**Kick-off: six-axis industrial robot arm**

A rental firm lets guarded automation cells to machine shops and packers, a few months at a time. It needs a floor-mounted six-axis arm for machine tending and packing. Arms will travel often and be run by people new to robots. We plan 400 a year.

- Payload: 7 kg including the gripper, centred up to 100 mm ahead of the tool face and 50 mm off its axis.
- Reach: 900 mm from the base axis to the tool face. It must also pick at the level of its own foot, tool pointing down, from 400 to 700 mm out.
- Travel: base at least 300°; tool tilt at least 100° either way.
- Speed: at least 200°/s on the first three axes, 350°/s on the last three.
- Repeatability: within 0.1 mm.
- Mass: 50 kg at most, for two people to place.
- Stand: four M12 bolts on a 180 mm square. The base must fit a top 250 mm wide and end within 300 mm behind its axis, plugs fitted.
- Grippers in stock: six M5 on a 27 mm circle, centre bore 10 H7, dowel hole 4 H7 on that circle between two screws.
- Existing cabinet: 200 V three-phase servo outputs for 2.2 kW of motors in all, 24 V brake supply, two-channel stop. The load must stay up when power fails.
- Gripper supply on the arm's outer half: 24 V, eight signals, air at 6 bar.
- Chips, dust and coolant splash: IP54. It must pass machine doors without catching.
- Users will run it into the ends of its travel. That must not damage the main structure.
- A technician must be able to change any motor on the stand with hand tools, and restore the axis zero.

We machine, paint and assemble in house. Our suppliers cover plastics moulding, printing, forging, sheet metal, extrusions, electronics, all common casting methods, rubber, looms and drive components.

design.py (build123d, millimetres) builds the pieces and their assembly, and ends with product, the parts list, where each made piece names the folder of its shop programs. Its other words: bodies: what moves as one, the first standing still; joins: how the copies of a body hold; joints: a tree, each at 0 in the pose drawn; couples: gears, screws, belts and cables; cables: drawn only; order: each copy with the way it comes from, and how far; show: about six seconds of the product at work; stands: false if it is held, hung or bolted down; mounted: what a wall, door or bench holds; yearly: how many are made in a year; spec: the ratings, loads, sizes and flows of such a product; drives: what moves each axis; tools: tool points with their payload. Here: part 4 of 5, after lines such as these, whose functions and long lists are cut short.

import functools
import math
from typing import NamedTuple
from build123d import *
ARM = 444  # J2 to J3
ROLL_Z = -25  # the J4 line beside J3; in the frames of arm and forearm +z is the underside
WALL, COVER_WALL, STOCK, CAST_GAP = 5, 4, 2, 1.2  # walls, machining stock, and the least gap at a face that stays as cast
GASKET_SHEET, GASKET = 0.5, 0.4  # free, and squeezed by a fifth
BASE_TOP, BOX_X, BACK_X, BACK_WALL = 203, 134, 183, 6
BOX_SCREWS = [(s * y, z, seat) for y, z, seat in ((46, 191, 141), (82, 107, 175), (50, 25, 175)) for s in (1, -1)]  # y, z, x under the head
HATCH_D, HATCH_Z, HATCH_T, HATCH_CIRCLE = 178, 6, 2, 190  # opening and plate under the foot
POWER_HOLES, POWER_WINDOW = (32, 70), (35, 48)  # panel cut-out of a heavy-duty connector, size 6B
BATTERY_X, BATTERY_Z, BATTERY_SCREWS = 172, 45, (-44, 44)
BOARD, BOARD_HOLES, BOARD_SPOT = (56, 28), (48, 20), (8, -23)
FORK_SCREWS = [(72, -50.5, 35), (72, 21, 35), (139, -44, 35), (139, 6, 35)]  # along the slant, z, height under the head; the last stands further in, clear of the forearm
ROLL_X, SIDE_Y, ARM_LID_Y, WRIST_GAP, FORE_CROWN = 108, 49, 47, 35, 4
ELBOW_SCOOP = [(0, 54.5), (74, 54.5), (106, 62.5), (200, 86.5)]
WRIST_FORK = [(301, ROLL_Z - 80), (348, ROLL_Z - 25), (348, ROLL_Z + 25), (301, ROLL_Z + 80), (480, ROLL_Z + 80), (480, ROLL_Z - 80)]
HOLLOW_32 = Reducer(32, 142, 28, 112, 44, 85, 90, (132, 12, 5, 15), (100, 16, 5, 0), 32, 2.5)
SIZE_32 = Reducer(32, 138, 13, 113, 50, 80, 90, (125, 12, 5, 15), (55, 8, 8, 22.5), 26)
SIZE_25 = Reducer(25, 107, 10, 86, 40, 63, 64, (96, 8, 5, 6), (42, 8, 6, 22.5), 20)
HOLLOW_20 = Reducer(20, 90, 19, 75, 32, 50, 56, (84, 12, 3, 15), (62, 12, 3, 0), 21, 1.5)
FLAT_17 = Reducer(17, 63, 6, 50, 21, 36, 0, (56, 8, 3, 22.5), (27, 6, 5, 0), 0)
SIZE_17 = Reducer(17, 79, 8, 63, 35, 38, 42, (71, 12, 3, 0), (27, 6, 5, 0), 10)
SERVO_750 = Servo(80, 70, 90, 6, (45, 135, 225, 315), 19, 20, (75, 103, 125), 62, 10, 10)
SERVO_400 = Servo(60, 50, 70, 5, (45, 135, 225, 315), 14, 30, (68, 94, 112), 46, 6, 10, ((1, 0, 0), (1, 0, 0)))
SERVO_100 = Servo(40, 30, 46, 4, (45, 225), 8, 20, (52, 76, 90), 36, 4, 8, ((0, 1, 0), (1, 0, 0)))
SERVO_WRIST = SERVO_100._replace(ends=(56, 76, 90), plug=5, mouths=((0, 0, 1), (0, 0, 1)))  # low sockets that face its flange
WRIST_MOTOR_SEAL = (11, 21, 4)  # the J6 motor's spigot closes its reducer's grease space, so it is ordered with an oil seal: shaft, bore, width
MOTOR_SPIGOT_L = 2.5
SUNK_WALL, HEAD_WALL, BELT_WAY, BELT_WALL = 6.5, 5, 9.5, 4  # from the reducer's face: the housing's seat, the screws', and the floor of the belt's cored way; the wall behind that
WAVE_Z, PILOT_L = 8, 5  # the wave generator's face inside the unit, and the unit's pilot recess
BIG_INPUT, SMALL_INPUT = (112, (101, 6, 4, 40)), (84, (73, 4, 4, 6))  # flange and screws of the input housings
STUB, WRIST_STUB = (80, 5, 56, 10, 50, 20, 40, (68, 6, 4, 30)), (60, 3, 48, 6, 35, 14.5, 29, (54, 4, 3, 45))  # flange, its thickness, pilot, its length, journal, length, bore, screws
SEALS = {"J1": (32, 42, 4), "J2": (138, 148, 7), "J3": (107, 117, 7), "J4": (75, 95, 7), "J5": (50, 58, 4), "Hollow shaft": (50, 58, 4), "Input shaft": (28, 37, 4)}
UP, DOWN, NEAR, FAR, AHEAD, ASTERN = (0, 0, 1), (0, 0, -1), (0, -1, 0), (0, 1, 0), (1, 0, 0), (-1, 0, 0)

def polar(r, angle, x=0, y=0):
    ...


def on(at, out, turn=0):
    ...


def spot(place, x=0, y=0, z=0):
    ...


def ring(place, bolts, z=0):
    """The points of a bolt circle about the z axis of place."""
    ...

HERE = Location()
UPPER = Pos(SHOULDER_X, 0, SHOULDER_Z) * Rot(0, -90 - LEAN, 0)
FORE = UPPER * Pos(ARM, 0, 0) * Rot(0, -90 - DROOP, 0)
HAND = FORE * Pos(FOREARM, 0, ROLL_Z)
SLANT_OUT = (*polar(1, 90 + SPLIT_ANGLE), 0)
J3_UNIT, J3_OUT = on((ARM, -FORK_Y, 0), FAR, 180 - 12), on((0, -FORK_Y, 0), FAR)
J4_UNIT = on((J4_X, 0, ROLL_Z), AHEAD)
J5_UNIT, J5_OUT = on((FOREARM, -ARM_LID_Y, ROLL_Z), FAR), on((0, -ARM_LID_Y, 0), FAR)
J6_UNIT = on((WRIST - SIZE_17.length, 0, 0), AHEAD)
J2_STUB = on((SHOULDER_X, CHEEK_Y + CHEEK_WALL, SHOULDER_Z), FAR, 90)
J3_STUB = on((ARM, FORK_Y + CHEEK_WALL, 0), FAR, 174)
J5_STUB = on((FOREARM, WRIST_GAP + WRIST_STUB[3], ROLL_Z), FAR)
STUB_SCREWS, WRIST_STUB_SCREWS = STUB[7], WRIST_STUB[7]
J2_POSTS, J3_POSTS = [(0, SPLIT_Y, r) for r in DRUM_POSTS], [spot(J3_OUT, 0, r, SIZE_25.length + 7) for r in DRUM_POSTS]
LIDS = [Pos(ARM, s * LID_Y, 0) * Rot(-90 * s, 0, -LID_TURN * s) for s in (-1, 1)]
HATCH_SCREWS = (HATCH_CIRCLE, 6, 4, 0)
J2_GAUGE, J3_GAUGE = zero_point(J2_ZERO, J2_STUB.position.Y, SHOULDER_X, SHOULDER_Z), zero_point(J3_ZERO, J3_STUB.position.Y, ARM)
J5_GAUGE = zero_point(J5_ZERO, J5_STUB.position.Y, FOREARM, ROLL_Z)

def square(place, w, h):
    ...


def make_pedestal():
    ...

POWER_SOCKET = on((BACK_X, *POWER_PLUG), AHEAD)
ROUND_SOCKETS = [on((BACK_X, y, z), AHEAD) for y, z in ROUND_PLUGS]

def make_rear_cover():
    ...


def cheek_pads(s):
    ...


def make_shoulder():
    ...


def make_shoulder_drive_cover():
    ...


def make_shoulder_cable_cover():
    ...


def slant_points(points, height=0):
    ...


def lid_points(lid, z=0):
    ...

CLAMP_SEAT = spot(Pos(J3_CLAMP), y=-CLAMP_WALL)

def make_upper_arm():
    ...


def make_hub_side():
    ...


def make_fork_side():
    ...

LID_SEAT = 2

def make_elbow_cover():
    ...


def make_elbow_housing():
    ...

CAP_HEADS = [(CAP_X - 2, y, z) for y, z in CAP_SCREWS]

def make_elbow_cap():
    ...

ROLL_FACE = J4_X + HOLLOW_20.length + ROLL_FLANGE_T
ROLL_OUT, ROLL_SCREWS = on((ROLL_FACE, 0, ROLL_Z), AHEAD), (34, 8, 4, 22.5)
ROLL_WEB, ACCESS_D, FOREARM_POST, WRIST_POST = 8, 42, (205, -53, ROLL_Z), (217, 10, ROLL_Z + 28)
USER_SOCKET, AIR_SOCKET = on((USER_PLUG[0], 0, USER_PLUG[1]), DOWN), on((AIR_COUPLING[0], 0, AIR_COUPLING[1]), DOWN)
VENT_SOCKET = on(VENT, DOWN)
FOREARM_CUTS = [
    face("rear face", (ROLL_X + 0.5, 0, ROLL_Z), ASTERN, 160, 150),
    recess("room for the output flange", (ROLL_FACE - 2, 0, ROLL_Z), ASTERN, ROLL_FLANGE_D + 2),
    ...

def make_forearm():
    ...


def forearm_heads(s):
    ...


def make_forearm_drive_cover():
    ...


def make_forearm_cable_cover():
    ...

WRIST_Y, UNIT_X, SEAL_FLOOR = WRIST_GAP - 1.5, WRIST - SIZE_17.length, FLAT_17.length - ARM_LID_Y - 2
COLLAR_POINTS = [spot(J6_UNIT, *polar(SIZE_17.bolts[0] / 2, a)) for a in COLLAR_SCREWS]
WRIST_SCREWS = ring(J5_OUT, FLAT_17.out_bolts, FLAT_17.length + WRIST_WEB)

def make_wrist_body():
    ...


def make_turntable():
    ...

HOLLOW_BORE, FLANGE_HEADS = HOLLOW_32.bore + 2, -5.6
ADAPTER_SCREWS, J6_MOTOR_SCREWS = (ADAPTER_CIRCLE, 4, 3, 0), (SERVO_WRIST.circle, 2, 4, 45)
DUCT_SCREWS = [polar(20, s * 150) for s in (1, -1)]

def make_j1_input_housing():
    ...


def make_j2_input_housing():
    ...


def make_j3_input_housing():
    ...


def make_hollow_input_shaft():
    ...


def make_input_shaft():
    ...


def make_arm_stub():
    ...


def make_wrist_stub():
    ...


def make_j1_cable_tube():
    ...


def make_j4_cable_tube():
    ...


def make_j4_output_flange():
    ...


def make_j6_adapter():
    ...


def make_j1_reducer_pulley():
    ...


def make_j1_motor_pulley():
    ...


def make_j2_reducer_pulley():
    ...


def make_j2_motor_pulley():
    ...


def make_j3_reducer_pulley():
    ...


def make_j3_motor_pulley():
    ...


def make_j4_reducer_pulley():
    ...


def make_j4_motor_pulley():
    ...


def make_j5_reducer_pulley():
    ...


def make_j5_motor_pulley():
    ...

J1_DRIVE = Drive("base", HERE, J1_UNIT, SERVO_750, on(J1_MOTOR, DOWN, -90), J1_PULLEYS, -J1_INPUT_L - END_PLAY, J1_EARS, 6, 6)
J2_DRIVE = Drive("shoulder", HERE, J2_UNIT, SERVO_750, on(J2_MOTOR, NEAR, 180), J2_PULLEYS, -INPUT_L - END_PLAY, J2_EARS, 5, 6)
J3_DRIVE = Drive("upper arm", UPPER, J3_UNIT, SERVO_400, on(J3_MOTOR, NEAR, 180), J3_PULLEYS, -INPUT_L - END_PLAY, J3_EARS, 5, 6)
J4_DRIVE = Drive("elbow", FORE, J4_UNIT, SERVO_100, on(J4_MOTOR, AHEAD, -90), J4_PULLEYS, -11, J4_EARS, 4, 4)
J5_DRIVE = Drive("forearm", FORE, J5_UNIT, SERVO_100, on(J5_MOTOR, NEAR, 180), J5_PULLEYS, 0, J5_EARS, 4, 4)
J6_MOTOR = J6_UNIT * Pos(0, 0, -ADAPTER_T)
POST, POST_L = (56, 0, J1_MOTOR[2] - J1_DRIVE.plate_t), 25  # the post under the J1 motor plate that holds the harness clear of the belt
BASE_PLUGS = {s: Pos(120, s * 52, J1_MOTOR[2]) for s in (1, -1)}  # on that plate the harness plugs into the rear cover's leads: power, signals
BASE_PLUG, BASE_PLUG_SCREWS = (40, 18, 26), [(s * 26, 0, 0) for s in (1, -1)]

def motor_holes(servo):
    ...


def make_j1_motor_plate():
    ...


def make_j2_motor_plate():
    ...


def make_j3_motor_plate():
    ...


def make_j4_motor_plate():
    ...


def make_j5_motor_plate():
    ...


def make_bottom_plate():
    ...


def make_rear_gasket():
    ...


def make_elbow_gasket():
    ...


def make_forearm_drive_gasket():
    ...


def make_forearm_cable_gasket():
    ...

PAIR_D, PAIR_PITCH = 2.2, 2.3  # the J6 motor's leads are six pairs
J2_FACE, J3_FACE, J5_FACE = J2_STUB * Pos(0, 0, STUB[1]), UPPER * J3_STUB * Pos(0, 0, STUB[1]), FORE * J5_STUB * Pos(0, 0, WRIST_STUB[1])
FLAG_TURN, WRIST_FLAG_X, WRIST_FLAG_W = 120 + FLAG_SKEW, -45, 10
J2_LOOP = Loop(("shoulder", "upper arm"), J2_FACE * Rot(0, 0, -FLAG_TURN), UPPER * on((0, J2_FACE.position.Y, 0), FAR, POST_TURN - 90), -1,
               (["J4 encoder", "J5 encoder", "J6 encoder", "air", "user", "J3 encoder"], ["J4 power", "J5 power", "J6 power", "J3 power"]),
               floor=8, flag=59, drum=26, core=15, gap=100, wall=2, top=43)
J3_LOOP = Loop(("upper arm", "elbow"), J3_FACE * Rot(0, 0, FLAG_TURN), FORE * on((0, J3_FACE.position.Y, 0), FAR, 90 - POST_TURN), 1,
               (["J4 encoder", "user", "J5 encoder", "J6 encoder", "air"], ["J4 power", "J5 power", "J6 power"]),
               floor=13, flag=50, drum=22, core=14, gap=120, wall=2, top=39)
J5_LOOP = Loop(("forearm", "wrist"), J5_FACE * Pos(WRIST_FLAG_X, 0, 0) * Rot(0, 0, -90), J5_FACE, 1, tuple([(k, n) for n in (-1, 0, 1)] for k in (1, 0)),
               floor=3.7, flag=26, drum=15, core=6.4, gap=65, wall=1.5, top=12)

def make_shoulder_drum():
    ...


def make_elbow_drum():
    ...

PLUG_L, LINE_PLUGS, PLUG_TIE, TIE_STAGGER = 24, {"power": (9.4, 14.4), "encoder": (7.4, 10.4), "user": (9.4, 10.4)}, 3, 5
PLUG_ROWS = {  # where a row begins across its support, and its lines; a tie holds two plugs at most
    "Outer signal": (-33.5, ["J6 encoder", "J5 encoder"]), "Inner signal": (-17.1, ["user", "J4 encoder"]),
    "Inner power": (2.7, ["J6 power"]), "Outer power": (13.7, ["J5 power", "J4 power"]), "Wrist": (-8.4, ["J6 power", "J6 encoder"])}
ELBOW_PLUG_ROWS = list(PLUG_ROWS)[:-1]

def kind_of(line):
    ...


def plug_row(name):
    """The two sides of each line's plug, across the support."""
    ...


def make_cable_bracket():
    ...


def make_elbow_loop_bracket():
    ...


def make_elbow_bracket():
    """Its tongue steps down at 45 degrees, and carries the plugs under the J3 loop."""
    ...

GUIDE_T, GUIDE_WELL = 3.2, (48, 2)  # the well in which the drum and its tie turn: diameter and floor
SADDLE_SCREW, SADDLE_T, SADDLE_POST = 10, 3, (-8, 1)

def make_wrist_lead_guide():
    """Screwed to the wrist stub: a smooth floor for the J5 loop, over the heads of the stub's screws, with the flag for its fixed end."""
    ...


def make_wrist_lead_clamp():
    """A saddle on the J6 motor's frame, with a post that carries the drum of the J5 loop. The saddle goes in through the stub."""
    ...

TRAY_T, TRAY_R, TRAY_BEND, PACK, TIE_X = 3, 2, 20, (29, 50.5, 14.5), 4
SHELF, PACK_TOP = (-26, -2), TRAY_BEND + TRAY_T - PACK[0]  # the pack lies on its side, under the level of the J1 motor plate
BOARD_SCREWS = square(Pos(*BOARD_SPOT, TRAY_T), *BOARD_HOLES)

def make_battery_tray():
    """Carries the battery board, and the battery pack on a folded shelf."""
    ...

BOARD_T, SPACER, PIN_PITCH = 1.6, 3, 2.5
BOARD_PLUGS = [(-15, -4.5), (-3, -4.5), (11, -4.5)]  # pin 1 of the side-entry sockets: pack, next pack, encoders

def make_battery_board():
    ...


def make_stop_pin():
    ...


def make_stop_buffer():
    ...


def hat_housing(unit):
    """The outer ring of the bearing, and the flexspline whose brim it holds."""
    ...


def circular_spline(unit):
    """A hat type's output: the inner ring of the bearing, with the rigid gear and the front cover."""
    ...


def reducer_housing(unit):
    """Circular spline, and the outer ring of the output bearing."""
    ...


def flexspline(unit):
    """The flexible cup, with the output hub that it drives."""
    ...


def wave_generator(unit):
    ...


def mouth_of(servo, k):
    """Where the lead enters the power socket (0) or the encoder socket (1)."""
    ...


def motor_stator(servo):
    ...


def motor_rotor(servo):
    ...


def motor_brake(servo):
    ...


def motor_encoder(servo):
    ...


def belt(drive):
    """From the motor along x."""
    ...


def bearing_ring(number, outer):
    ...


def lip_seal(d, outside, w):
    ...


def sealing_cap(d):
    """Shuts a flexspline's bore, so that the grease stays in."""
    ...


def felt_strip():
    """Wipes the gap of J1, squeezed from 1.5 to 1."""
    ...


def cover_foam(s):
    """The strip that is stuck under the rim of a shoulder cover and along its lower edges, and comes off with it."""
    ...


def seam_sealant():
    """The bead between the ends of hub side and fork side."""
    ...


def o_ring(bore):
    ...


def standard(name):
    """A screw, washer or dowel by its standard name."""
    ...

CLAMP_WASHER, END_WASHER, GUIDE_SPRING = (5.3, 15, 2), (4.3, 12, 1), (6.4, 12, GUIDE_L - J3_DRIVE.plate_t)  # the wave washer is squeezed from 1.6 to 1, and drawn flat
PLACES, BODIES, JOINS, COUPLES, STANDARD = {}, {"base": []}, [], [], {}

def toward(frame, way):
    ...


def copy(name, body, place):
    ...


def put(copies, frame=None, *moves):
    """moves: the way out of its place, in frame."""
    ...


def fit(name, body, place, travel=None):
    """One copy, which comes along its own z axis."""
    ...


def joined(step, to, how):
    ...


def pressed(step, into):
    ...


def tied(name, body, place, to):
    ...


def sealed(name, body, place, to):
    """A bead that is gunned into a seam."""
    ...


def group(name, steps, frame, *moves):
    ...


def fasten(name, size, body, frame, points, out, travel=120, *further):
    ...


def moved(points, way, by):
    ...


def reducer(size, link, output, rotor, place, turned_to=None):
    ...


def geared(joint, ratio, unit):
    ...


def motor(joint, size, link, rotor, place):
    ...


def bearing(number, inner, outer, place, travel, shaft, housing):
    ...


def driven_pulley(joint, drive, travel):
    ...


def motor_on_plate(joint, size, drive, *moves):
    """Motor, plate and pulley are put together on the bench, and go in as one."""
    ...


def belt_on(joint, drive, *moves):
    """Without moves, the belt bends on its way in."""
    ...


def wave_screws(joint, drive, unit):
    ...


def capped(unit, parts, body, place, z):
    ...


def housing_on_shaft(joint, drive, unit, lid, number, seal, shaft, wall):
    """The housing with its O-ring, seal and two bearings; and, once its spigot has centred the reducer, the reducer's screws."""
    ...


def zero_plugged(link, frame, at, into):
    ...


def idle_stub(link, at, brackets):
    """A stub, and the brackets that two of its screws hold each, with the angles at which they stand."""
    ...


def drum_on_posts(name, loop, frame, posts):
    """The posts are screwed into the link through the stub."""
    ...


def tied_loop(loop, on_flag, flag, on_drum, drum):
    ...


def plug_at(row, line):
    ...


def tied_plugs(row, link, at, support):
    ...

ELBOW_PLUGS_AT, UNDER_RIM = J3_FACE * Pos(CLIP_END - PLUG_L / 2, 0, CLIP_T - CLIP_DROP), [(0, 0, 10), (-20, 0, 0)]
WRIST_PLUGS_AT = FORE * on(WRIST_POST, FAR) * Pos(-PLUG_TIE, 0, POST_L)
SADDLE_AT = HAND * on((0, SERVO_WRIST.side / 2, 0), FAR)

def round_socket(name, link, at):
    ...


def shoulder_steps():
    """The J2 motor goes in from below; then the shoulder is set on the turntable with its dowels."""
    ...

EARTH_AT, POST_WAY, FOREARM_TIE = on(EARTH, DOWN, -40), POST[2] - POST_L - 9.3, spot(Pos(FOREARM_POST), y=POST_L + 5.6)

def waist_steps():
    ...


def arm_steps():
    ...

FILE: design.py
def fork_side_steps():
    """The J3 belt is drawn tight by its clamp screw, from the belt's side; then the fork side closes the arm."""
    body, clamp = "upper arm", UPPER * on(CLAMP_SEAT, NEAR)
    return [fit("Clamp washer", body, clamp, 80), fasten("Clamp screw", "ISO4762 M5x20", body, clamp, [(0, 0, CLAMP_WASHER[2])], UP),
            put(copy("Fork side", body, UPPER), UPPER, tuple(Vector(SLANT_OUT) * 3.3), (0, 100, 0)),
            fasten("Fork side screw", "ISO4762 M5x45", body, UPPER, slant_points(FORK_SCREWS, FORK_SCREWS[0][2]), SLANT_OUT),
            sealed("Seam sealant", body, UPPER, "Hub side-1")]


def elbow_steps():
    body, side = "elbow", ELBOW_SCOOP[0][1]
    unit = geared("J3", -100, reducer("25", "upper arm", body, "J3 input", UPPER * J3_UNIT, FORE * J3_OUT))
    roll = [put(geared("J4", 51, reducer("20 hat", body, "forearm", "J4 input", FORE * J4_UNIT))), *driven_pulley("J4", J4_DRIVE, 40),
            fit("J4 output flange", "forearm", FORE * ROLL_OUT, 30),
            fasten("J4 output screw", "ISO4762 M3x8", "forearm", FORE * ROLL_OUT, ring(HERE, HOLLOW_20.out_bolts, FLANGE_HEADS), UP),
            joined(fit("J4 cable tube", "forearm", FORE * ROLL_OUT, 90), "J4 output flange-1", "glue")]
    return [fit("Elbow housing", body, FORE), pressed(fit("J3 seal", body, FORE * on((0, SEALS["J3"][2] - side, 0), NEAR), 40), "Elbow housing-1"),
            *group("J3 reducer with cap", [put(unit), capped(SIZE_25, unit, body, FORE * J3_OUT, SIZE_25.length - 1)], FORE, (0, -80, 0)),
            fasten("Output screw M6", "ISO4762 M6x16", body, FORE, ring(J3_OUT, SIZE_25.out_bolts, SIZE_25.length + 7), FAR),
            bearing(6810, "upper arm", body, FORE * on((0, side - 8, 0), FAR), 40, "Arm stub-2", "Elbow housing-1"),
            *group("J4 reducer with pulley", roll, FORE, (100, 0, 0)),
            fasten("J4 reducer screw", "ISO4762 M3x25", body, FORE, ring(J4_UNIT, HOLLOW_20.bolts, HOLLOW_20.flange_t), AHEAD),
            pressed(fit("J4 seal", body, FORE * on((ROLL_X - 1 - SEALS["J4"][2], 0, ROLL_Z), AHEAD), 40), "Elbow housing-1"),
            *motor_on_plate("J4", "100 W", J4_DRIVE, (-160, 0, 0)), belt_on("J4", J4_DRIVE)]


def joint_steps(joint, drive, unit, lid, *belt_moves):
    """Closes the drive side of J2 or J3. The belt goes in past the end of the motor's pulley, and the reducer's pulley into its loop."""
    steps = [fit("Input shaft", f"{joint} input", drive.frame * drive.unit_at, -130), wave_screws(joint, drive, unit)]
    wheel = driven_pulley(joint, drive, 80)
    return steps + [*housing_on_shaft(joint, drive, unit, lid, 6805, "Input shaft", steps[0]["put"][0], SUNK_WALL), belt_on(joint, drive, *belt_moves), *wheel]


def forearm_steps():
    body, stub_at = "forearm", FORE * J5_STUB
    wrist = [fit("Wrist body", "wrist", HAND), pressed(fit("J5 seal", "wrist", HAND * on((0, SEAL_FLOOR, 0), NEAR), 30), "Wrist body-1")]
    bend = [put(geared("J5", -80, reducer("17 flat", body, "wrist", "J5 input", FORE * J5_UNIT))), *driven_pulley("J5", J5_DRIVE, 30)]
    return [put(copy("Forearm", body, FORE), FORE, (60, 0, 0)),
            fasten("Output screw M4", "ISO4762 M4x14", body, FORE, ring(ROLL_OUT, ROLL_SCREWS, ROLL_WEB), AHEAD, 380),
            *[fit("Tie post", body, FORE * on(p, FAR), 130) for p in (FOREARM_POST, WRIST_POST)],
            pressed(fit("Blanking plug", body, FORE * on((WRIST_FORK[1][0], 0, ROLL_Z), AHEAD), 140), "Forearm-1"),
            *group("wrist with seal", wrist, HAND, (120, 0, 0)), *group("J5 reducer with pulley", bend, FORE, (0, -70, 0)),
            fasten("Reducer screw M3", "ISO4762 M3x8", body, FORE, ring(J5_UNIT, FLAT_17.bolts, 3), NEAR),
            fasten("J5 output screw", "ISO10642 M5x10", "wrist", HAND, WRIST_SCREWS, FAR),
            bearing(6807, body, "wrist", HAND * on((0, WRIST_Y - 7, 0), FAR), 40, "Wrist stub-1", "Wrist body-1"),
            fit("Wrist stub", body, stub_at, 60), zero_plugged(body, FORE, J5_GAUGE, "Forearm-1"),
            fasten("Wrist stub screw", "ISO4762 M3x8", body, stub_at, ring(HERE, WRIST_STUB_SCREWS, WRIST_STUB[1]), UP),
            *motor_on_plate("J5", "100 W", J5_DRIVE, (0, -130, 0)), belt_on("J5", J5_DRIVE)]


def tool_steps():
    at, motor_at = HAND * J6_UNIT, HAND * J6_MOTOR
    parts = geared("J6", -50, reducer("17", "wrist", "flange", "J6 input", at))
    servo = [*motor("J6", "100 W wrist", "wrist", "J6 input", motor_at), copy("Motor seal 100 W wrist", "wrist", motor_at * on((0, 0, MOTOR_SPIGOT_L), DOWN))]
    JOINS.append([servo[-1], servo[0], "press"])
    unit = [put(parts), fit("J6 adapter", "wrist", at, -30),
            fasten("Adapter screw", "ISO4762 M3x10", "wrist", motor_at, ring(HERE, ADAPTER_SCREWS), DOWN),
            put(servo, at, (0, 0, -50)),
            fasten("Motor screw M4", "ISO4762 M4x8", "wrist", motor_at, [(*p, -SERVO_WRIST.flange_t) for p in motor_holes(SERVO_WRIST)], DOWN),
            fasten("Retaining screw", "ISO4762 M3x8", "J6 input", at, [(0, 0, WAVE_Z + 10)], UP), capped(SIZE_17, parts, "flange", at, SIZE_17.hub + 3.5)]
    bench, slide = group("J6 drive", unit, HAND, (120, 0, 0))
    slide["turn"] = {"at": list(spot(HAND)), "axis": toward(HAND, AHEAD), "angle": 90}  # it slides in with its leads plugged on, in the roomy top of the barrel, and turns them to the stub
    return [bench, slide, fasten("Collar screw", "ISO4762 M3x10", "wrist", HAND, moved(COLLAR_POINTS, AHEAD, SIZE_17.flange_t - 3), AHEAD)]


def main_loom_steps():
    """The loom is drawn up from the base, through the J1 tube, the shoulder drum and the upper arm, to the open fork side. Its two large plugs stay behind."""
    steps = []
    for name, place in zip(("Power joint plug", "Signal joint plug"), BASE_PLUGS.values()):
        steps += [put(copy(name, "base", place), HERE, (0, 0, 4), (90, 0, 0)), fasten("Joint plug screw", "ISO4762 M3x8", "base", place, moved(BASE_PLUG_SCREWS[:1], UP, 2), UP, 140)]
    return steps + [tied("Base tie", "base", Pos(POST[0], 0, POST_WAY) * Plane.YZ.location, "Tie post-1"),
                    *tied_loop(J2_LOOP, "Harness tie", "Cable bracket-1", "Shoulder drum tie", "Shoulder drum-1")]


def forearm_loom_steps():
    """The forearm's lines are drawn back through the J4 tube and the elbow drum, one by one: user, power, encoders, air. Then the wrist leads are laid, and the cap is closed."""
    return [*[step for row in ELBOW_PLUG_ROWS for step in tied_plugs(row, "upper arm", ELBOW_PLUGS_AT, "Elbow bracket-1")],
            *tied_loop(J3_LOOP, "Elbow loop tie", "Elbow loop bracket-1", "Elbow drum tie", "Elbow drum-1"),
            tied("Forearm tie", "forearm", FORE * on(FOREARM_TIE, AHEAD), "Tie post-2"),
            fit("Wrist lead guide", "forearm", J5_FACE, 40), fasten("Wrist guide screw", "ISO10642 M3x6", "forearm", J5_FACE, [(*p, GUIDE_WELL[1]) for p in DUCT_SCREWS], UP),
            fit("Wrist lead clamp", "wrist", SADDLE_AT, 60), fasten("Wrist lead screw", "ISO4762 M3x8", "wrist", SADDLE_AT, [(SADDLE_SCREW, 0, SADDLE_T)], UP),
            *tied_loop(J5_LOOP, "Wrist guide tie", "Wrist lead guide-1", "Wrist lead tie", "Wrist lead clamp-1"),
            *tied_plugs("Wrist", "forearm", WRIST_PLUGS_AT, "Tie post-3"),
            put(copy("Elbow cap", "elbow", FORE), FORE, (-60, 0, 0)), fasten("Cap screw", "ISO4762 M3x8", "elbow", FORE, CAP_HEADS, ASTERN)]


TRAY_AT = on((BATTERY_X, 0, BATTERY_Z), ASTERN)
BOARD_AT = TRAY_AT * Pos(*BOARD_SPOT, TRAY_T + SPACER)

PACK_AT = TRAY_AT * Pos(sum(SHELF) / 2, PACK_TOP + PACK[0] / 2, TRAY_T + PACK[2] / 2) * Rot(0, 0, 90)


def rear_cover_steps():
    tray = [fit("Battery tray", "base", TRAY_AT), put([copy("Board spacer", "base", TRAY_AT * Pos(p)) for p in BOARD_SCREWS], TRAY_AT, (0, 0, 30)),
            fit("Battery board", "base", BOARD_AT, 30),
            fasten("Board screw", "ISO4762 M3x8", "base", TRAY_AT, moved(BOARD_SCREWS, UP, SPACER + BOARD_T), UP), fit("Battery pack", "base", PACK_AT, 30),
            joined(tied("Battery tie", "base", TRAY_AT * Pos(TIE_X, 0, 0) * Plane.YZ.location, "Battery tray-1"), "Battery pack-1", "tie")]
    return [fit("Rear cover", "base", HERE), *group("battery unit", tray, TRAY_AT, (0, 0, 80)),
            fasten("Tray screw", "ISO4762 M4x8", "base", TRAY_AT, [(x, 0, TRAY_T) for x in BATTERY_SCREWS], UP),
            fit("Power plug", "base", POWER_SOCKET, 60), fasten("Socket screw M4", "ISO4762 M4x10", "base", POWER_SOCKET, square(Pos(0, 0, 4), *POWER_HOLES), UP),
            *round_socket("Encoder plug", "base", ROUND_SOCKETS[0]), *round_socket("Hybrid plug", "base", ROUND_SOCKETS[1])]


def cover_steps():
    top = min(x for *_, x in BOX_SCREWS)
    steps = [fit("Rear gasket", "base", on((BOX_X, 0, 0), AHEAD), 80), *group("rear cover with sockets", rear_cover_steps(), HERE, (80, 0, 0)),
             fasten("Rear cover screw M4x16", "ISO4762 M4x16", "base", HERE, [(x, y, z) for y, z, x in BOX_SCREWS if x == top], AHEAD),
             fasten("Rear cover screw M4x50", "ISO4762 M4x50", "base", HERE, [(x, y, z) for y, z, x in BOX_SCREWS if x > top], AHEAD),
             fit("Bottom plate", "base", Pos(0, 0, HATCH_Z - HATCH_T), -40),
             fasten("Bottom plate screw", "ISO7380 M4x8", "base", HERE, ring(HERE, HATCH_SCREWS, HATCH_Z - HATCH_T), DOWN),
             *round_socket("User plug", "forearm", FORE * USER_SOCKET), fit("Air coupling", "forearm", FORE * AIR_SOCKET, 40),
             fit("Purge valve", "forearm", FORE * VENT_SOCKET, 40)]
    for s, side, lid in ((-1, "drive", LIDS[0]), (1, "cable", LIDS[1])):
        out, heads = (0, s, 0), forearm_heads(s)
        cover = copy(f"Shoulder {side} cover", "shoulder", HERE)
        foam = joined(put(copy(f"Shoulder {side} foam", "shoulder", HERE), HERE, (0, -70 * s, 0)), cover, "glue")
        steps += [*group(f"shoulder {side} cover with foam", [put(cover), foam], HERE, (0, 80 * s, 0)),
                  fasten("Shoulder cover screw", "ISO4762 M4x12", "shoulder", HERE, moved(cheek_pads(s), out, COVER_WALL), out),
                  fit("Elbow gasket", "upper arm", UPPER * lid, 40), fit("Elbow cover", "upper arm", UPPER * lid * Pos(0, 0, GASKET), 40),
                  fasten("Elbow cover screw", "ISO4762 M4x10", "upper arm", UPPER * lid, lid_points(HERE, GASKET + LID_SEAT), UP),
                  fit(f"Forearm {side} gasket", "forearm", FORE * on((0, s * ARM_LID_Y + GASKET_SHEET * (s > 0), 0), NEAR), -40 * s),
                  put(copy(f"Forearm {side} cover", "forearm", FORE), FORE, (0, 50 * s, 0)),
                  fasten("Cover screw M3x6", "ISO4762 M3x6", "forearm", FORE, heads[:-1], out),
                  fasten("Cover screw M3x12", "ISO4762 M3x12", "forearm", FORE, heads[-1:], out)]
    return steps


# Screws go in with thread locker, which also seals those in through holes; the J6 adapter is bedded in flange sealant, against reducer and motor.
# A belt is laid on slack, and its motor is drawn back in the slots to tension it. Service, after which a joint is zeroed again with the gauge pin:
#   J2 belt and input under the shoulder drive cover; J5 motor, belt and reducer under the forearm drive cover
#   J3 belt and its clamp screw under the elbow cover; J3 motor under the fork side, with the elbow drum off, while the reducer's own bearing carries the forearm
#   J1 motor and belt through rear cover and bottom plate: the two joint plugs come off the motor plate, and the belt passes over them
#   J4 motor and belt under the elbow cap, with the elbow drum and its posts out: the forearm's halves of the elbow plugs pass through the stub, and the belt over them
#   J6 drive and the wrist leads out in front, once the wrist plugs are parted and guide and clamp are off
#   J2 motor with the robot on its stand: belt off, arm slung, six screws undone from above; with the joint plugs off their plate and the base tie cut,
#     the harness lets the shoulder rise 120 off its turntable, and the motor comes out below
#   battery on the rear cover, whose leads let it come off: the new pack is plugged into the free socket before the old one is pulled
# The looms come finished and tested, with their plugs on; a cord that is laid in before the hub side draws the main loom through the upper arm.
ORDER = [*waist_steps(), *shoulder_steps(),
         *group("upper arm with J2 reducer", arm_steps(), UPPER, (220, 0, 0)), *joint_steps("J2", J2_DRIVE, SIZE_32, BIG_INPUT, (0, -10.8, 0), (-4, 0, 28), (0, -70, 0)),
         zero_plugged("shoulder", HERE, J2_GAUGE, "Shoulder-1"), *idle_stub("shoulder", J2_STUB, {"Cable bracket": -FLAG_TURN}),
         *drum_on_posts("Shoulder drum", J2_LOOP, UPPER, J2_POSTS),
         *group("elbow with J3 reducer", elbow_steps(), FORE, (180, 0, -45)), *joint_steps("J3", J3_DRIVE, SIZE_25, SMALL_INPUT),
         *main_loom_steps(), *fork_side_steps(), zero_plugged("upper arm", UPPER, J3_GAUGE, "Fork side-1"),
         *idle_stub("upper arm", UPPER * J3_STUB, {"Elbow bracket": 0, "Elbow loop bracket": FLAG_TURN}), *drum_on_posts("Elbow drum", J3_LOOP, FORE, J3_POSTS),
         *forearm_steps(), *tool_steps(), *forearm_loom_steps(), *cover_steps()]


# The harness. Each line is a set of loose, fine-stranded ETFE cores, greased, in a braided sleeve, so that the cores slide on each other. It is held only at
# plugs and ties, and lies free between them: it twists in the long tubes of J1 and J4, and winds and unwinds in the loops of J2, J3 and J5. Marks on the looms
# set the length between a loop's ties, for the inner and the outer band: 363 and 424 at J2, 300 and 352 at J3, 229 and 252 at J5.
# A way is a list of stations: body, frame, point, heading, and the direction in which the bundle is widest.

ORANGE, GREEN = "orange rubber", "green rubber"
LINES = {  # diameter, colour, and place in the bundle: along its width, and across
    "J2 power": (7, ORANGE, 3.6, 8.2), "J3 power": (7, ORANGE, -3.6, 8.2),  # 4 x 1.5 mm2 and a brake pair, as J1's
    "J4 power": (5.5, ORANGE, -9.6, -0.9), "J5 power": (5.5, ORANGE, 0, -2.8), "J6 power": (5.5, ORANGE, 0, 2.8),  # 4 x 0.75 mm2 and a brake pair
    "J2 encoder": (4.5, GREEN, 3, -6.9), "J3 encoder": (4.5, GREEN, -3, -6.9), "J4 encoder": (4.5, GREEN, -9.9, 4.2),  # three pairs of 0.14 mm2, screened
    "J5 encoder": (4.5, GREEN, 5.1, -2.3), "J6 encoder": (4.5, GREEN, 5.1, 2.3),
    "user": (5, "grey rubber", -5.3, 2.3), "air": (4, "blue plastic", -4.8, -2.3),  # 11 x 0.25 mm2; tube
}
POWER_LINES, SIGNAL_LINES = list(LINES)[:5], list(LINES)[5:-1]
ENCODERS, USER = ROUND_SOCKETS


class Lie(NamedTuple):
    """Nothing holds it between its two ties."""
    radii: tuple  # of the inner and the outer band, 45 degrees apart, up to the drum's tie
    carried: int  # so many of the last are drawn as turning with the drum
    level: float  # the angle for which the lines run level round the core
    dive: float  # the radius with which they then turn down
    slopes: tuple  # of the stations on the way down


J2_LIE = Lie(((47.5, 45.5, 45.5, 46.5, 46.5, 44, 40, 36, 34.5, 30.5), (54, 53, 54, 55.5, 54.5, 50.5, 46.5, 42, 41, 37)), 3, 105, 21, (0, 25, 50))
J3_LIE = Lie(((41, 40, 45, 59, 64.5, 47, 29.5), (47.5, 46.5, 50.5, 67, 80.5, 53, 35.5)), 1, 111, 21, (0, 25, 50))
J5_LIE = Lie(((24.2, 21.7, 21.8, 21.8, 24.3, 29.1, 30.6, 25.6, 19.4, 16.8), (26.6, 24, 24, 24.2, 26.7, 32.7, 35.4, 29.1, 21.7, 19.1)), 2, 75, 14, (0, 30))


def way(body, frame, wide, *stations):
    return [(body, frame, point, heading, wide) for point, heading in stations]


def shifted(stations, a, b):
    """From the stations of a bundle to those of the line that lies a along its width and b across."""
    own = []
    for body, frame, point, heading, wide in stations:
        point, heading = Vector(point), Vector(heading).normalized()
        if wide:
            across = heading.cross(Vector(wide)).normalized()
            point += across.cross(heading) * a + across * b
        own.append((body, frame, point, heading, None))
    return own


def cable(d, finish, stations, a=0, b=0):
    through = [[body, [round(v, 2) for v in spot(frame, *point)], toward(frame, heading)] for body, frame, point, heading, _ in shifted(stations, a, b)]
    return {"d": d, "finish": finish, "through": through}


def line(name, stations):
    d, finish, a, b = LINES[name]
    return cable(d, finish, stations, a, b)


def banded(loop, name, stations):
    """A line in its band, from stations of the bands' lower inner edge."""
    out, up = loop.place(name)
    return shifted(stations, up, loop.hand * out)


def looped(loop, name, lie):
    """From the tie on the flag round to the tie on the drum, on round its core, and down into the stub."""
    (out, up), s, radii = loop.place(name), loop.hand, lie.radii[name in loop.bands[1]]
    flag, drum = [banded(loop, name, way(link, frame, UP, ((x, 0, loop.floor), (0, s, 0))))
                  for link, frame, x in zip(loop.links, (loop.flag_at, loop.drum_at), (loop.flag - loop.thickness, loop.drum))]
    points = [Vector(*polar(r, s * 45 * (k - len(radii))), loop.floor + up) for k, r in enumerate(radii)]
    ends = [Vector(spot(loop.drum_at.inverse() * loop.flag_at, *flag[0][2])), *points, drum[0][2]]
    stations = flag
    for k, (a, b, c) in enumerate(zip(ends, points, ends[2:])):
        stations += way(loop.links[len(points) - k <= lie.carried], loop.drum_at, None, (b, (b - a) / (b - a).length ** 2 + (c - b) / (c - b).length ** 2))
    stations += drum
    for level, slope in [(lie.level / 2, 0), *[(lie.level, slope) for slope in lie.slopes]]:
        (run, fall), r, bend = polar(1, slope), loop.core + out + 0.1, lie.dive + up
        turn = s * (level + math.degrees(bend * fall / r))
        stations += way(loop.links[1], loop.drum_at, None, ((*polar(r, turn, loop.drum - loop.core), loop.floor - lie.dive + bend * run), (*polar(run, turn + s * 90), -fall)))
    return stations


def into_motor(body, frame, servo, k):
    """The end of a line in the mouth of a motor's power socket (0) or encoder socket (1)."""
    return way(body, frame, None, (tuple(mouth_of(servo, k)), -Vector(servo.mouths[k])))


def to_motor(drive, k, *stations):
    return way(drive.link, drive.frame, None, *stations) + into_motor(drive.link, drive.frame * drive.servo_at, drive.servo, k)


def from_socket(place, x=0, y=0, wide=None):
    return way("base", place, wide, ((x, y, -8), DOWN))


def contacts(name):
    """The side of the base that a line takes, and its place along that side's joint plug."""
    s, row = (1, POWER_LINES) if name in POWER_LINES else (-1, [*SIGNAL_LINES, "air"])
    return s, (BASE_PLUG[0] - 5) * (0.5 - (row.index(name) + 0.5) / len(row))


def service_loop(name):
    """From a line's socket forward beside the J1 motor and back; it lets the rear cover come 100 off."""
    s, x = contacts(name)
    return (from_socket(POWER_SOCKET if s > 0 else ENCODERS if "encoder" in name else USER, wide=ASTERN) + way("base", HERE, NEAR, ((102, s * 61, 147), ASTERN), ((80, s * 61, 127), DOWN))
            + way("base", HERE, None, ((99 + x / 2, s * 57, 105), (1, -0.15 * s, x / 40 - 0.5))))


def joint_plug(name, z):
    s, x = contacts(name)
    return way("base", BASE_PLUGS[s], None, ((x, 0, z), DOWN))


def under_belt(name):
    s, x = contacts(name)
    return way("base", HERE, None, ((97 + 0.6 * x, s * (28 - 0.7 * x), 31), (-1, -0.9 * s, -0.2)))


def up_the_waist(name):
    return joint_plug(name, 0) + under_belt(name) + WAIST_WAY


def elbow_row(name):
    return next(row for row in ELBOW_PLUG_ROWS if name in plug_row(row))


def elbow_plug(name, end):
    return way("upper arm", plug_at(elbow_row(name), name), None, ((end * PLUG_L / 2, 0, LINE_PLUGS[kind_of(name)][1] / 2), ASTERN))


def over_shoulder(name):
    return SHOULDER_WAY + banded(J2_LOOP, name, CHEEK_WAY) + looped(J2_LOOP, name, J2_LIE) + banded(J2_LOOP, name, SLEEVE_WAY) + HUB_WAY


def over_elbow(name):
    """The inner band passes in front of the plugs, and meets the outer one beside the stub; both climb to the flag. The J4 motor's lines leave the others in the drum."""
    gutter = GUTTER_WAY[name in J3_LOOP.bands[1]:]
    return banded(J3_LOOP, name, gutter) + looped(J3_LOOP, name, J3_LIE) + banded(J3_LOOP, name, ELBOW_WAY) * ("J4" not in name)


def from_elbow_plug(name):
    return elbow_plug(name, -1) + over_elbow(name)


def wrist_plug(name, end, beside=0):
    return way("forearm", plug_at("Wrist", name), None, ((end * PLUG_L / 2, -beside, LINE_PLUGS[kind_of(name)][1] / 2), AHEAD))


def wrist_pair(k, n):
    """A pair of the J6 motor's power lead (0) or encoder lead (1), n places from the middle of its band."""
    name, x, z = WRIST_LINES[k], PAIR_PITCH * (k - 0.5), PAIR_PITCH * n
    loop = banded(J5_LOOP, (k, n), GUIDE_WAY) + looped(J5_LOOP, (k, n), J5_LIE)
    end, y, _ = spot(J6_MOTOR, *mouth_of(SERVO_WRIST, k))
    past_socket = [((-10, y + 0.3, z + 9.2), (-1, -0.1, 0.35)), ((-19, y, z + 9), (-1, 0, -0.3))] * k
    return cable(PAIR_D, LINES[name][1], wrist_plug(name, 1, z) + loop + way("wrist", HAND, None, ((x, 31, z), NEAR), *past_socket, ((end, y, z), ASTERN)))


def battery_leads(pole, finish):
    """From the pack to the board, and from the board to the encoders' socket."""
    step = PIN_PITCH * pole
    cell, _, out = [(x + step, y - 3, BOARD_T + 3) for x, y in BOARD_PLUGS]
    return [cable(1.5, finish, way("base", PACK_AT, None, ((step - 7, PACK[1] / 2, 0), FAR))
                  + way("base", BOARD_AT, None, ((-57 - step, 12, 5), NEAR), ((-25, -25 - step, 5), AHEAD), (cell, FAR))),
            cable(1.5, finish, way("base", BOARD_AT, None, (out, NEAR)) + way("base", ENCODERS, None, ((20, step - 22, -14), (-1, 0.6, 0)), ((step, -8, -8), UP)))]


WAIST_WAY = (way("base", HERE, FAR, ((POST[0], 0, POST_WAY), ASTERN), ((22, 0, POST_WAY), ASTERN), ((0, 0, POST_WAY + 22), UP))
             + way("shoulder", HERE, ASTERN, ((0, 0, 150), UP), ((0, 0, 170), UP)))
SHOULDER_WAY = way("shoulder", HERE, ASTERN, ((0, 22, 192), FAR), ((-3, 41, 192.5), (-0.3, 1, 0)), ((-16, 79, 234), (0.3, 0.1, 1)))
CHEEK_WAY = way("shoulder", HERE, FAR, ((2, 68.5, 270), (0.7, 0.2, 1)), ((38.5, 78, 338), UP), ((29, 73, 382), (-0.45, 0.1, 1)))
SLEEVE_WAY = way("upper arm", UPPER, (1, 0, 0.15), ((-9, 41, -2), (0.45, -1, 0.3)))
HUB_WAY = way("upper arm", UPPER, DOWN, ((29, 24, -6), (1, -0.55, -0.2)), ((100, 16, -4), (1, -0.25, 0)))
ARM_WAY = way("upper arm", UPPER, DOWN, ((207, -9, 2), AHEAD), ((231, 15, 2), FAR), ((235, 44, -1), (0.35, 1, -0.15)), ((270, 73, -7), (1, 0.15, -0.1)),
              ((316, 73, -17), (1, 0.05, 0.1)))
GUTTER_WAY = [("upper arm", UPPER * Pos(ARM, 0, 0), *station)
              for station in (((-51, 69, 4), (0.05, -0.1, 1), (1, 0.55, 0)), ((-33, 62, 41), (1, -0.3, 0.8), (0, 1, -0.55)), ((2, 70, 43), (1, 0.8, -0.05), FAR))]
ELBOW_WAY = way("elbow", FORE, (1, 0, -0.1), ((-2, 33, -6), (0.45, -1, -0.75)))
GUIDE_WAY = way("forearm", HAND, FAR, ((-100, 47.7, 22), AHEAD))
ROLL_WAY = way("elbow", FORE, DOWN, ((44, 0, ROLL_Z), AHEAD)) + way("forearm", FORE, DOWN, ((ROLL_FACE - 20, 0, ROLL_Z), AHEAD), ((ROLL_FACE + 14, 0, ROLL_Z), AHEAD))
FOREARM_WAY = ROLL_WAY + way("forearm", FORE, DOWN, (FOREARM_TIE, AHEAD))
FOREARM_LINES, WRIST_LINES = ["J5 power", "J5 encoder", "user"], PLUG_ROWS["Wrist"][1]

# Rails, all from the cabinet but the battery:
#   motor phases, 3 x 200 V, each motor from its own servo amplifier, by the power plug and the orange lines: J1 and J2 4.5 A (13 A peak), J3 2.8 A (8.5), J4 to J6 1.1 A (3.3);
#     each phase of J1 and J2 has two contacts in the power plug, and of J2 two in the joint plug. They share no plug with a signal, and in the joint, elbow
#     and wrist plugs an empty column (5 of creepage) parts them from the brakes. The wrist leads are pairs of 0.34 mm2, and screened pairs of 0.14 mm2
#   brakes, 24 V 0.3 to 0.5 A each, from six brake outputs, by six pairs of the upper round plug and the black lead, and on by a pair in each orange line;
#     they close when off, and the cabinet's release switch opens one at a time without drive power
#   encoders, 5 V 0.6 A, with an RS-485 pair to each amplifier, by 14 more poles of the upper round plug and the green lines
#   screens of the six encoder lines: each has a contact of its own in every plug up to its motor, and behind the upper round plug they are bonded to earth
#   encoder memory, 3.6 V 0.3 mA, from the battery pack through the battery board to a crimped splice behind the upper round plug, and on in the green lines
#   user lines, 24 V 1 A and nine signals, from the lower round plug to the forearm's plug by the grey line
#   air, 6 bar, from the lower round plug's air contact to the forearm's manifold by the blue tube, which pulls out of either
#   earth, from the power plug to the pedestal's earth screw, and by a core as thick as the phases to each motor, and so to the link that it is screwed to
# The stop buttons on cabinet and pendant open two channels that take the torque off the amplifiers and drop the brake rail.
CABLES = [
    cable(7, ORANGE, from_socket(POWER_SOCKET, 4, 20) + to_motor(J1_DRIVE, 0, ((158, 8, 143), (0, -1, 0.2)), ((162, -17, 123), DOWN), ((164, 5, 101), FAR),
                                                                 ((157, 36, 122), (-0.6, 0.6, 0.7)))),
    cable(4.5, GREEN, from_socket(ENCODERS, 8, 4) + to_motor(J1_DRIVE, 1, ((160, -22, 118), (0, 0.3, -1)), ((168, 0, 108), (0.1, 1, 0.5)), ((160, 22, 150), (-0.4, 0.4, 1)))),
    cable(6, "black rubber", from_socket(ENCODERS, 0, 5) + way("base", HERE, None, ((157, -6, 124), (0, 1, -0.45))) + way("base", POWER_SOCKET, None, ((-12, 0, -8), UP))),
    *[line(name, service_loop(name) + joint_plug(name, BASE_PLUG[2])) for name in POWER_LINES + SIGNAL_LINES],
    line("J2 power", up_the_waist("J2 power") + to_motor(J2_DRIVE, 0, ((-23, 1, 200), (-1, 0.5, 0.9)))),
    line("J2 encoder", up_the_waist("J2 encoder") + to_motor(J2_DRIVE, 1, ((-22, 32, 198), (-0.6, 1, 0.6)))),
    line("J3 power", up_the_waist("J3 power") + over_shoulder("J3 power") + to_motor(J3_DRIVE, 0, ((195, -9, -16), AHEAD))),
    line("J3 encoder", up_the_waist("J3 encoder") + over_shoulder("J3 encoder") + to_motor(J3_DRIVE, 1, ((200, -6, -23), AHEAD), ((222, 22, -23), FAR))),
    *[line(name, up_the_waist(name) + over_shoulder(name) + ARM_WAY + elbow_plug(name, 1)) for name in ["J4 power", "J4 encoder", *FOREARM_LINES, *WRIST_LINES]],
    line("J4 power", from_elbow_plug("J4 power") + to_motor(J4_DRIVE, 0)),
    line("J4 encoder", from_elbow_plug("J4 encoder") + to_motor(J4_DRIVE, 1, ((-5, 45, -1), (-0.25, -0.7, -1)), ((-34, 22, -21), (-1, -0.35, 0.5)))),
    line("J5 power", from_elbow_plug("J5 power") + FOREARM_WAY + to_motor(J5_DRIVE, 0, ((256, 2, -50), (1, 0.5, 0)))),
    line("J5 encoder", from_elbow_plug("J5 encoder") + FOREARM_WAY + to_motor(J5_DRIVE, 1)),
    *[line(name, from_elbow_plug(name) + ROLL_WAY + wrist_plug(name, -1)) for name in WRIST_LINES],
    *[wrist_pair(*pair) for band in J5_LOOP.bands for pair in band],
    line("user", from_elbow_plug("user") + FOREARM_WAY + way("forearm", FORE * USER_SOCKET, None, ((0, 0, -8), UP))),
    line("air", service_loop("air") + way("base", BASE_PLUGS[-1], None, ((0, -12.5, 20), DOWN), ((0, -11.5, -2), (0, 0.2, -1))) + under_belt("air") + WAIST_WAY
         + over_shoulder("air") + ARM_WAY + way("upper arm", ELBOW_PLUGS_AT, None, *[((x, -37, 8), ASTERN) for x in (10, -10)])
         + over_elbow("air") + ROLL_WAY + way("forearm", FORE * AIR_SOCKET, None, ((0, 0, -9), UP))),
    cable(3, "yellow rubber", from_socket(ENCODERS, -4, 7) + way("base", HERE, None, ((156, -14, 146), (0, 1, -0.1)))
          + way("base", POWER_SOCKET, None, ((-11, 18, -8), UP))),
    cable(3, "yellow rubber", from_socket(POWER_SOCKET, 9, -20) + way("base", HERE, None, ((105, 76, 140), ASTERN), ((70, 76, 112), (-0.4, 0, -1)), ((35, 76, 88), ASTERN))
          + way("base", EARTH_AT, None, ((15, 0, 1.8), ASTERN))),
    *battery_leads(0, "red rubber"),
    *battery_leads(1, "black rubber"),
]
BUNDLE = {name: (a, b, d / 2) for name, (d, _, a, b) in LINES.items()}
BASE_HARNESS = [(a, -b, r) for a, b, r in BUNDLE.values()] + [(s * 5, POST[2] - POST_L + 2 - POST_WAY, 0.05) for s in (1, -1)]
FOREARM_HARNESS = [(b, -a, r) for a, b, r in map(BUNDLE.get, FOREARM_LINES)] + [(FOREARM_POST[1] + POST_L - 2 - FOREARM_TIE[1], s * 5, 0.05) for s in (1, -1)]
PACK_TIE = [(PACK_TOP + k * PACK[2] / 2, TRAY_T + PACK[2] / 2, PACK[2] / 2 + 0.05) for k in (1, 3)] + [(y, 0, 0.05) for y in (PACK_TOP + 0.1, TRAY_BEND - 1)]


def each(name, piece=None):
    return [(place, piece or standard(STANDARD[name])) for place in PLACES[name]]


if __name__ == "__main__":
    assembly = Compound(children=[
        *[place * piece for place, piece in each("Pedestal", make_pedestal())],  # Pedestal
        *[place * piece for place, piece in each("Rear cover", make_rear_cover())],  # Rear cover
        *[place * piece for place, piece in each("Shoulder", make_shoulder())],  # Shoulder
        *[place * piece for place, piece in each("Shoulder drive cover", make_shoulder_drive_cover())],  # Shoulder drive cover
        *[place * piece for place, piece in each("Shoulder cable cover", make_shoulder_cable_cover())],  # Shoulder cable cover
        *[place * piece for place, piece in each("Upper arm", make_upper_arm())],  # Upper arm
        *[place * piece for place, piece in each("Hub side", make_hub_side())],  # Hub side
        *[place * piece for place, piece in each("Fork side", make_fork_side())],  # Fork side
        *[place * piece for place, piece in each("Elbow cover", make_elbow_cover())],  # Elbow cover
        *[place * piece for place, piece in each("Elbow housing", make_elbow_housing())],  # Elbow housing
        *[place * piece for place, piece in each("Elbow cap", make_elbow_cap())],  # Elbow cap
        *[place * piece for place, piece in each("Forearm", make_forearm())],  # Forearm
        *[place * piece for place, piece in each("Forearm drive cover", make_forearm_drive_cover())],  # Forearm drive cover
        *[place * piece for place, piece in each("Forearm cable cover", make_forearm_cable_cover())],  # Forearm cable cover
        *[place * piece for place, piece in each("Wrist body", make_wrist_body())],  # Wrist body
        *[place * piece for place, piece in each("Turntable", make_turntable())],  # Turntable
        *[place * piece for place, piece in each("J1 input housing", make_j1_input_housing())],  # J1 input housing
        *[place * piece for place, piece in each("J2 input housing", make_j2_input_housing())],  # J2 input housing
        *[place * piece for place, piece in each("J3 input housing", make_j3_input_housing())],  # J3 input housing
        *[place * piece for place, piece in each("J6 adapter", make_j6_adapter())],  # J6 adapter
        *[place * piece for place, piece in each("J1 cable tube", make_j1_cable_tube())],  # J1 cable tube
        *[place * piece for place, piece in each("J4 cable tube", make_j4_cable_tube())],  # J4 cable tube
        *[place * piece for place, piece in each("J1 reducer pulley", make_j1_reducer_pulley())],  # J1 reducer pulley
        *[place * piece for place, piece in each("J1 motor pulley", make_j1_motor_pulley())],  # J1 motor pulley
        *[place * piece for place, piece in each("J2 reducer pulley", make_j2_reducer_pulley())],  # J2 reducer pulley
        *[place * piece for place, piece in each("J2 motor pulley", make_j2_motor_pulley())],  # J2 motor pulley
        *[place * piece for place, piece in each("J3 reducer pulley", make_j3_reducer_pulley())],  # J3 reducer pulley
        *[place * piece for place, piece in each("J3 motor pulley", make_j3_motor_pulley())],  # J3 motor pulley
        *[place * piece for place, piece in each("J4 reducer pulley", make_j4_reducer_pulley())],  # J4 reducer pulley
        *[place * piece for place, piece in each("J4 motor pulley", make_j4_motor_pulley())],  # J4 motor pulley
        *[place * piece for place, piece in each("J5 reducer pulley", make_j5_reducer_pulley())],  # J5 reducer pulley
        *[place * piece for place, piece in each("J5 motor pulley", make_j5_motor_pulley())],  # J5 motor pulley
        *[place * piece for place, piece in each("Hollow input shaft", make_hollow_input_shaft())],  # Hollow input shaft
        *[place * piece for place, piece in each("Input shaft", make_input_shaft())],  # Input shaft
        *[place * piece for place, piece in each("Arm stub", make_arm_stub())],  # Arm stub
        *[place * piece for place, piece in each("Wrist stub", make_wrist_stub())],  # Wrist stub
        *[place * piece for place, piece in each("J4 output flange", make_j4_output_flange())],  # J4 output flange
        *[place * piece for place, piece in each("Stop pin", make_stop_pin())],  # Stop pin
        *[place * piece for place, piece in each("Stop buffer", make_stop_buffer())],  # Stop buffer
        *[place * piece for place, piece in each("J1 motor plate", make_j1_motor_plate())],  # J1 motor plate
        *[place * piece for place, piece in each("J2 motor plate", make_j2_motor_plate())],  # J2 motor plate
        *[place * piece for place, piece in each("J3 motor plate", make_j3_motor_plate())],  # J3 motor plate
        *[place * piece for place, piece in each("J4 motor plate", make_j4_motor_plate())],  # J4 motor plate
        *[place * piece for place, piece in each("J5 motor plate", make_j5_motor_plate())],  # J5 motor plate
        *[place * piece for place, piece in each("Bottom plate", make_bottom_plate())],  # Bottom plate
        *[place * piece for place, piece in each("Cable bracket", make_cable_bracket())],  # Cable bracket
        *[place * piece for place, piece in each("Elbow bracket", make_elbow_bracket())],  # Elbow bracket
        *[place * piece for place, piece in each("Elbow loop bracket", make_elbow_loop_bracket())],  # Elbow loop bracket
        *[place * piece for place, piece in each("Shoulder drum", make_shoulder_drum())],  # Shoulder drum
        *[place * piece for place, piece in each("Elbow drum", make_elbow_drum())],  # Elbow drum
        *[place * piece for place, piece in each("Wrist lead guide", make_wrist_lead_guide())],  # Wrist lead guide
        *[place * piece for place, piece in each("Wrist lead clamp", make_wrist_lead_clamp())],  # Wrist lead clamp
        *[place * piece for place, piece in each("Battery tray", make_battery_tray())],  # Battery tray
        *[place * piece for place, piece in each("Rear gasket", make_rear_gasket())],  # Rear gasket
        *[place * piece for place, piece in each("Elbow gasket", make_elbow_gasket())],  # Elbow gasket
        *[place * piece for place, piece in each("Forearm drive gasket", make_forearm_drive_gasket())],  # Forearm drive gasket
        *[place * piece for place, piece in each("Forearm cable gasket", make_forearm_cable_gasket())],  # Forearm cable gasket
        *[place * piece for place, piece in each("Battery board", make_battery_board())],  # Battery board
        *[place * piece for place, piece in each("Reducer housing 32", reducer_housing(SIZE_32))],  # Reducer housing 32
        *[place * piece for place, piece in each("Flexspline 32", flexspline(SIZE_32))],  # Flexspline 32
        *[place * piece for place, piece in each("Wave generator 32", wave_generator(SIZE_32))],  # Wave generator 32
        *[place * piece for place, piece in each("Reducer housing 25", reducer_housing(SIZE_25))],  # Reducer housing 25
        *[place * piece for place, piece in each("Flexspline 25", flexspline(SIZE_25))],  # Flexspline 25
        *[place * piece for place, piece in each("Wave generator 25", wave_generator(SIZE_25))],  # Wave generator 25
        *[place * piece for place, piece in each("Reducer housing 32 hat", hat_housing(HOLLOW_32))],  # Reducer housing 32 hat

        *[place * piece for place, piece in each("Circular spline 32 hat", circular_spline(HOLLOW_32))],  # Circular spline 32 hat
        *[place * piece for place, piece in each("Wave generator 32 hat", wave_generator(HOLLOW_32))],  # Wave generator 32 hat
        *[place * piece for place, piece in each("Reducer housing 20 hat", hat_housing(HOLLOW_20))],  # Reducer housing 20 hat
        *[place * piece for place, piece in each("Circular spline 20 hat", circular_spline(HOLLOW_20))],  # Circular spline 20 hat
        *[place * piece for place, piece in each("Wave generator 20 hat", wave_generator(HOLLOW_20))],  # Wave generator 20 hat
        *[place * piece for place, piece in each("Reducer housing 17 flat", reducer_housing(FLAT_17))],  # Reducer housing 17 flat
        *[place * piece for place, piece in each("Flexspline 17 flat", flexspline(FLAT_17))],  # Flexspline 17 flat
        *[place * piece for place, piece in each("Wave generator 17 flat", wave_generator(FLAT_17))],  # Wave generator 17 flat
        *[place * piece for place, piece in each("Reducer housing 17", reducer_housing(SIZE_17))],  # Reducer housing 17
        *[place * piece for place, piece in each("Flexspline 17", flexspline(SIZE_17))],  # Flexspline 17
        *[place * piece for place, piece in each("Wave generator 17", wave_generator(SIZE_17))],  # Wave generator 17
        *[place * piece for place, piece in each("Motor stator 750 W", motor_stator(SERVO_750))],  # Motor stator 750 W
        *[place * piece for place, piece in each("Motor rotor 750 W", motor_rotor(SERVO_750))],  # Motor rotor 750 W
        *[place * piece for place, piece in each("Motor brake 750 W", motor_brake(SERVO_750))],  # Motor brake 750 W
        *[place * piece for place, piece in each("Motor encoder 750 W", motor_encoder(SERVO_750))],  # Motor encoder 750 W
        *[place * piece for place, piece in each("Motor stator 400 W", motor_stator(SERVO_400))],  # Motor stator 400 W
        *[place * piece for place, piece in each("Motor rotor 400 W", motor_rotor(SERVO_400))],  # Motor rotor 400 W
        *[place * piece for place, piece in each("Motor brake 400 W", motor_brake(SERVO_400))],  # Motor brake 400 W
        *[place * piece for place, piece in each("Motor encoder 400 W", motor_encoder(SERVO_400))],  # Motor encoder 400 W
        *[place * piece for place, piece in each("Motor stator 100 W", motor_stator(SERVO_100))],  # Motor stator 100 W
        *[place * piece for place, piece in each("Motor rotor 100 W", motor_rotor(SERVO_100))],  # Motor rotor 100 W
        *[place * piece for place, piece in each("Motor brake 100 W", motor_brake(SERVO_100))],  # Motor brake 100 W
        *[place * piece for place, piece in each("Motor encoder 100 W", motor_encoder(SERVO_100))],  # Motor encoder 100 W
        *[place * piece for place, piece in each("Motor stator 100 W wrist", motor_stator(SERVO_WRIST))],  # Motor stator 100 W wrist
        *[place * piece for place, piece in each("Motor rotor 100 W wrist", motor_rotor(SERVO_WRIST))],  # Motor rotor 100 W wrist
        *[place * piece for place, piece in each("Motor brake 100 W wrist", motor_brake(SERVO_WRIST))],  # Motor brake 100 W wrist
        *[place * piece for place, piece in each("Motor encoder 100 W wrist", motor_encoder(SERVO_WRIST))],  # Motor encoder 100 W wrist
        *[place * piece for place, piece in each("Motor seal 100 W wrist", lip_seal(*WRIST_MOTOR_SEAL))],  # Motor seal 100 W wrist
        *[place * piece for place, piece in each("J1 belt", belt(J1_DRIVE))],  # J1 belt
        *[place * piece for place, piece in each("J2 belt", belt(J2_DRIVE))],  # J2 belt
        *[place * piece for place, piece in each("J3 belt", belt(J3_DRIVE))],  # J3 belt
        *[place * piece for place, piece in each("J4 belt", belt(J4_DRIVE))],  # J4 belt
        *[place * piece for place, piece in each("J5 belt", belt(J5_DRIVE))],  # J5 belt
        *[place * piece for place, piece in each("Bearing 6805 inner ring", bearing_ring(6805, outer=False))],  # Bearing 6805 inner ring
        *[place * piece for place, piece in each("Bearing 6805 outer ring", bearing_ring(6805, outer=True))],  # Bearing 6805 outer ring
        *[place * piece for place, piece in each("Bearing 6807 inner ring", bearing_ring(6807, outer=False))],  # Bearing 6807 inner ring
        *[place * piece for place, piece in each("Bearing 6807 outer ring", bearing_ring(6807, outer=True))],  # Bearing 6807 outer ring
        *[place * piece for place, piece in each("Bearing 6809 inner ring", bearing_ring(6809, outer=False))],  # Bearing 6809 inner ring
        *[place * piece for place, piece in each("Bearing 6809 outer ring", bearing_ring(6809, outer=True))],  # Bearing 6809 outer ring
        *[place * piece for place, piece in each("Bearing 6810 inner ring", bearing_ring(6810, outer=False))],  # Bearing 6810 inner ring
        *[place * piece for place, piece in each("Bearing 6810 outer ring", bearing_ring(6810, outer=True))],  # Bearing 6810 outer ring
        *[place * piece for place, piece in each("J1 seal", lip_seal(*SEALS["J1"]))],  # J1 seal
        *[place * piece for place, piece in each("J2 seal", lip_seal(*SEALS["J2"]))],  # J2 seal
        *[place * piece for place, piece in each("J3 seal", lip_seal(*SEALS["J3"]))],  # J3 seal
        *[place * piece for place, piece in each("J4 seal", lip_seal(*SEALS["J4"]))],  # J4 seal
        *[place * piece for place, piece in each("J5 seal", lip_seal(*SEALS["J5"]))],  # J5 seal
        *[place * piece for place, piece in each("Hollow shaft seal", lip_seal(*SEALS["Hollow shaft"]))],  # Hollow shaft seal
        *[place * piece for place, piece in each("Input shaft seal", lip_seal(*SEALS["Input shaft"]))],  # Input shaft seal
        *[place * piece for place, piece in each("Sealing cap 26", sealing_cap(26))],  # Sealing cap 26
        *[place * piece for place, piece in each("Sealing cap 20", sealing_cap(20))],  # Sealing cap 20
        *[place * piece for place, piece in each("Sealing cap 10", sealing_cap(10))],  # Sealing cap 10
        *[place * piece for place, piece in each("Shoulder drive foam", cover_foam(-1))],  # Shoulder drive foam
        *[place * piece for place, piece in each("Shoulder cable foam", cover_foam(1))],  # Shoulder cable foam
        *[place * piece for place, piece in each("Seam sealant", seam_sealant())],  # Seam sealant
        *[place * piece for place, piece in each("Felt strip", felt_strip())],  # Felt strip
        *[place * piece for place, piece in each("O-ring 87", o_ring(87))],  # O-ring 87
        *[place * piece for place, piece in each("O-ring 61", o_ring(61))],  # O-ring 61
        *[place * piece for place, piece in each("Earth screw")],  # Earth screw
        *[place * piece for place, piece in each("Motor screw M6")],  # Motor screw M6
        *[place * piece for place, piece in each("Pulley set screw M4x6")],  # Pulley set screw M4x6
        *[place * piece for place, piece in each("Pulley set screw M3x5")],  # Pulley set screw M3x5
        *[place * piece for place, piece in each("Washer M5")],  # Washer M5
        *[place * piece for place, piece in each("Motor plate screw M5")],  # Motor plate screw M5
        *[place * piece for place, piece in each("Dowel 5")],  # Dowel 5
        *[place * piece for place, piece in each("Output screw M8")],  # Output screw M8
        *[place * piece for place, piece in each("Wave generator screw")],  # Wave generator screw
        *[place * piece for place, piece in each("Turntable screw")],  # Turntable screw
        *[place * piece for place, piece in each("Reducer screw M5x20")],  # Reducer screw M5x20
        *[place * piece for place, piece in each("Reducer screw M5x14")],  # Reducer screw M5x14
        *[place * piece for place, piece in each("Input housing screw")],  # Input housing screw
        *[place * piece for place, piece in each("Washer M6")],  # Washer M6
        *[place * piece for place, piece in each("Motor plate screw M6")],  # Motor plate screw M6
        *[place * piece for place, piece in each("J1 output screw")],  # J1 output screw
        *[place * piece for place, piece in each("Joint plug stud")],  # Joint plug stud
        *[place * piece for place, piece in each("Joint plug screw")],  # Joint plug screw
        *[place * piece for place, piece in each("Motor screw M5")],  # Motor screw M5
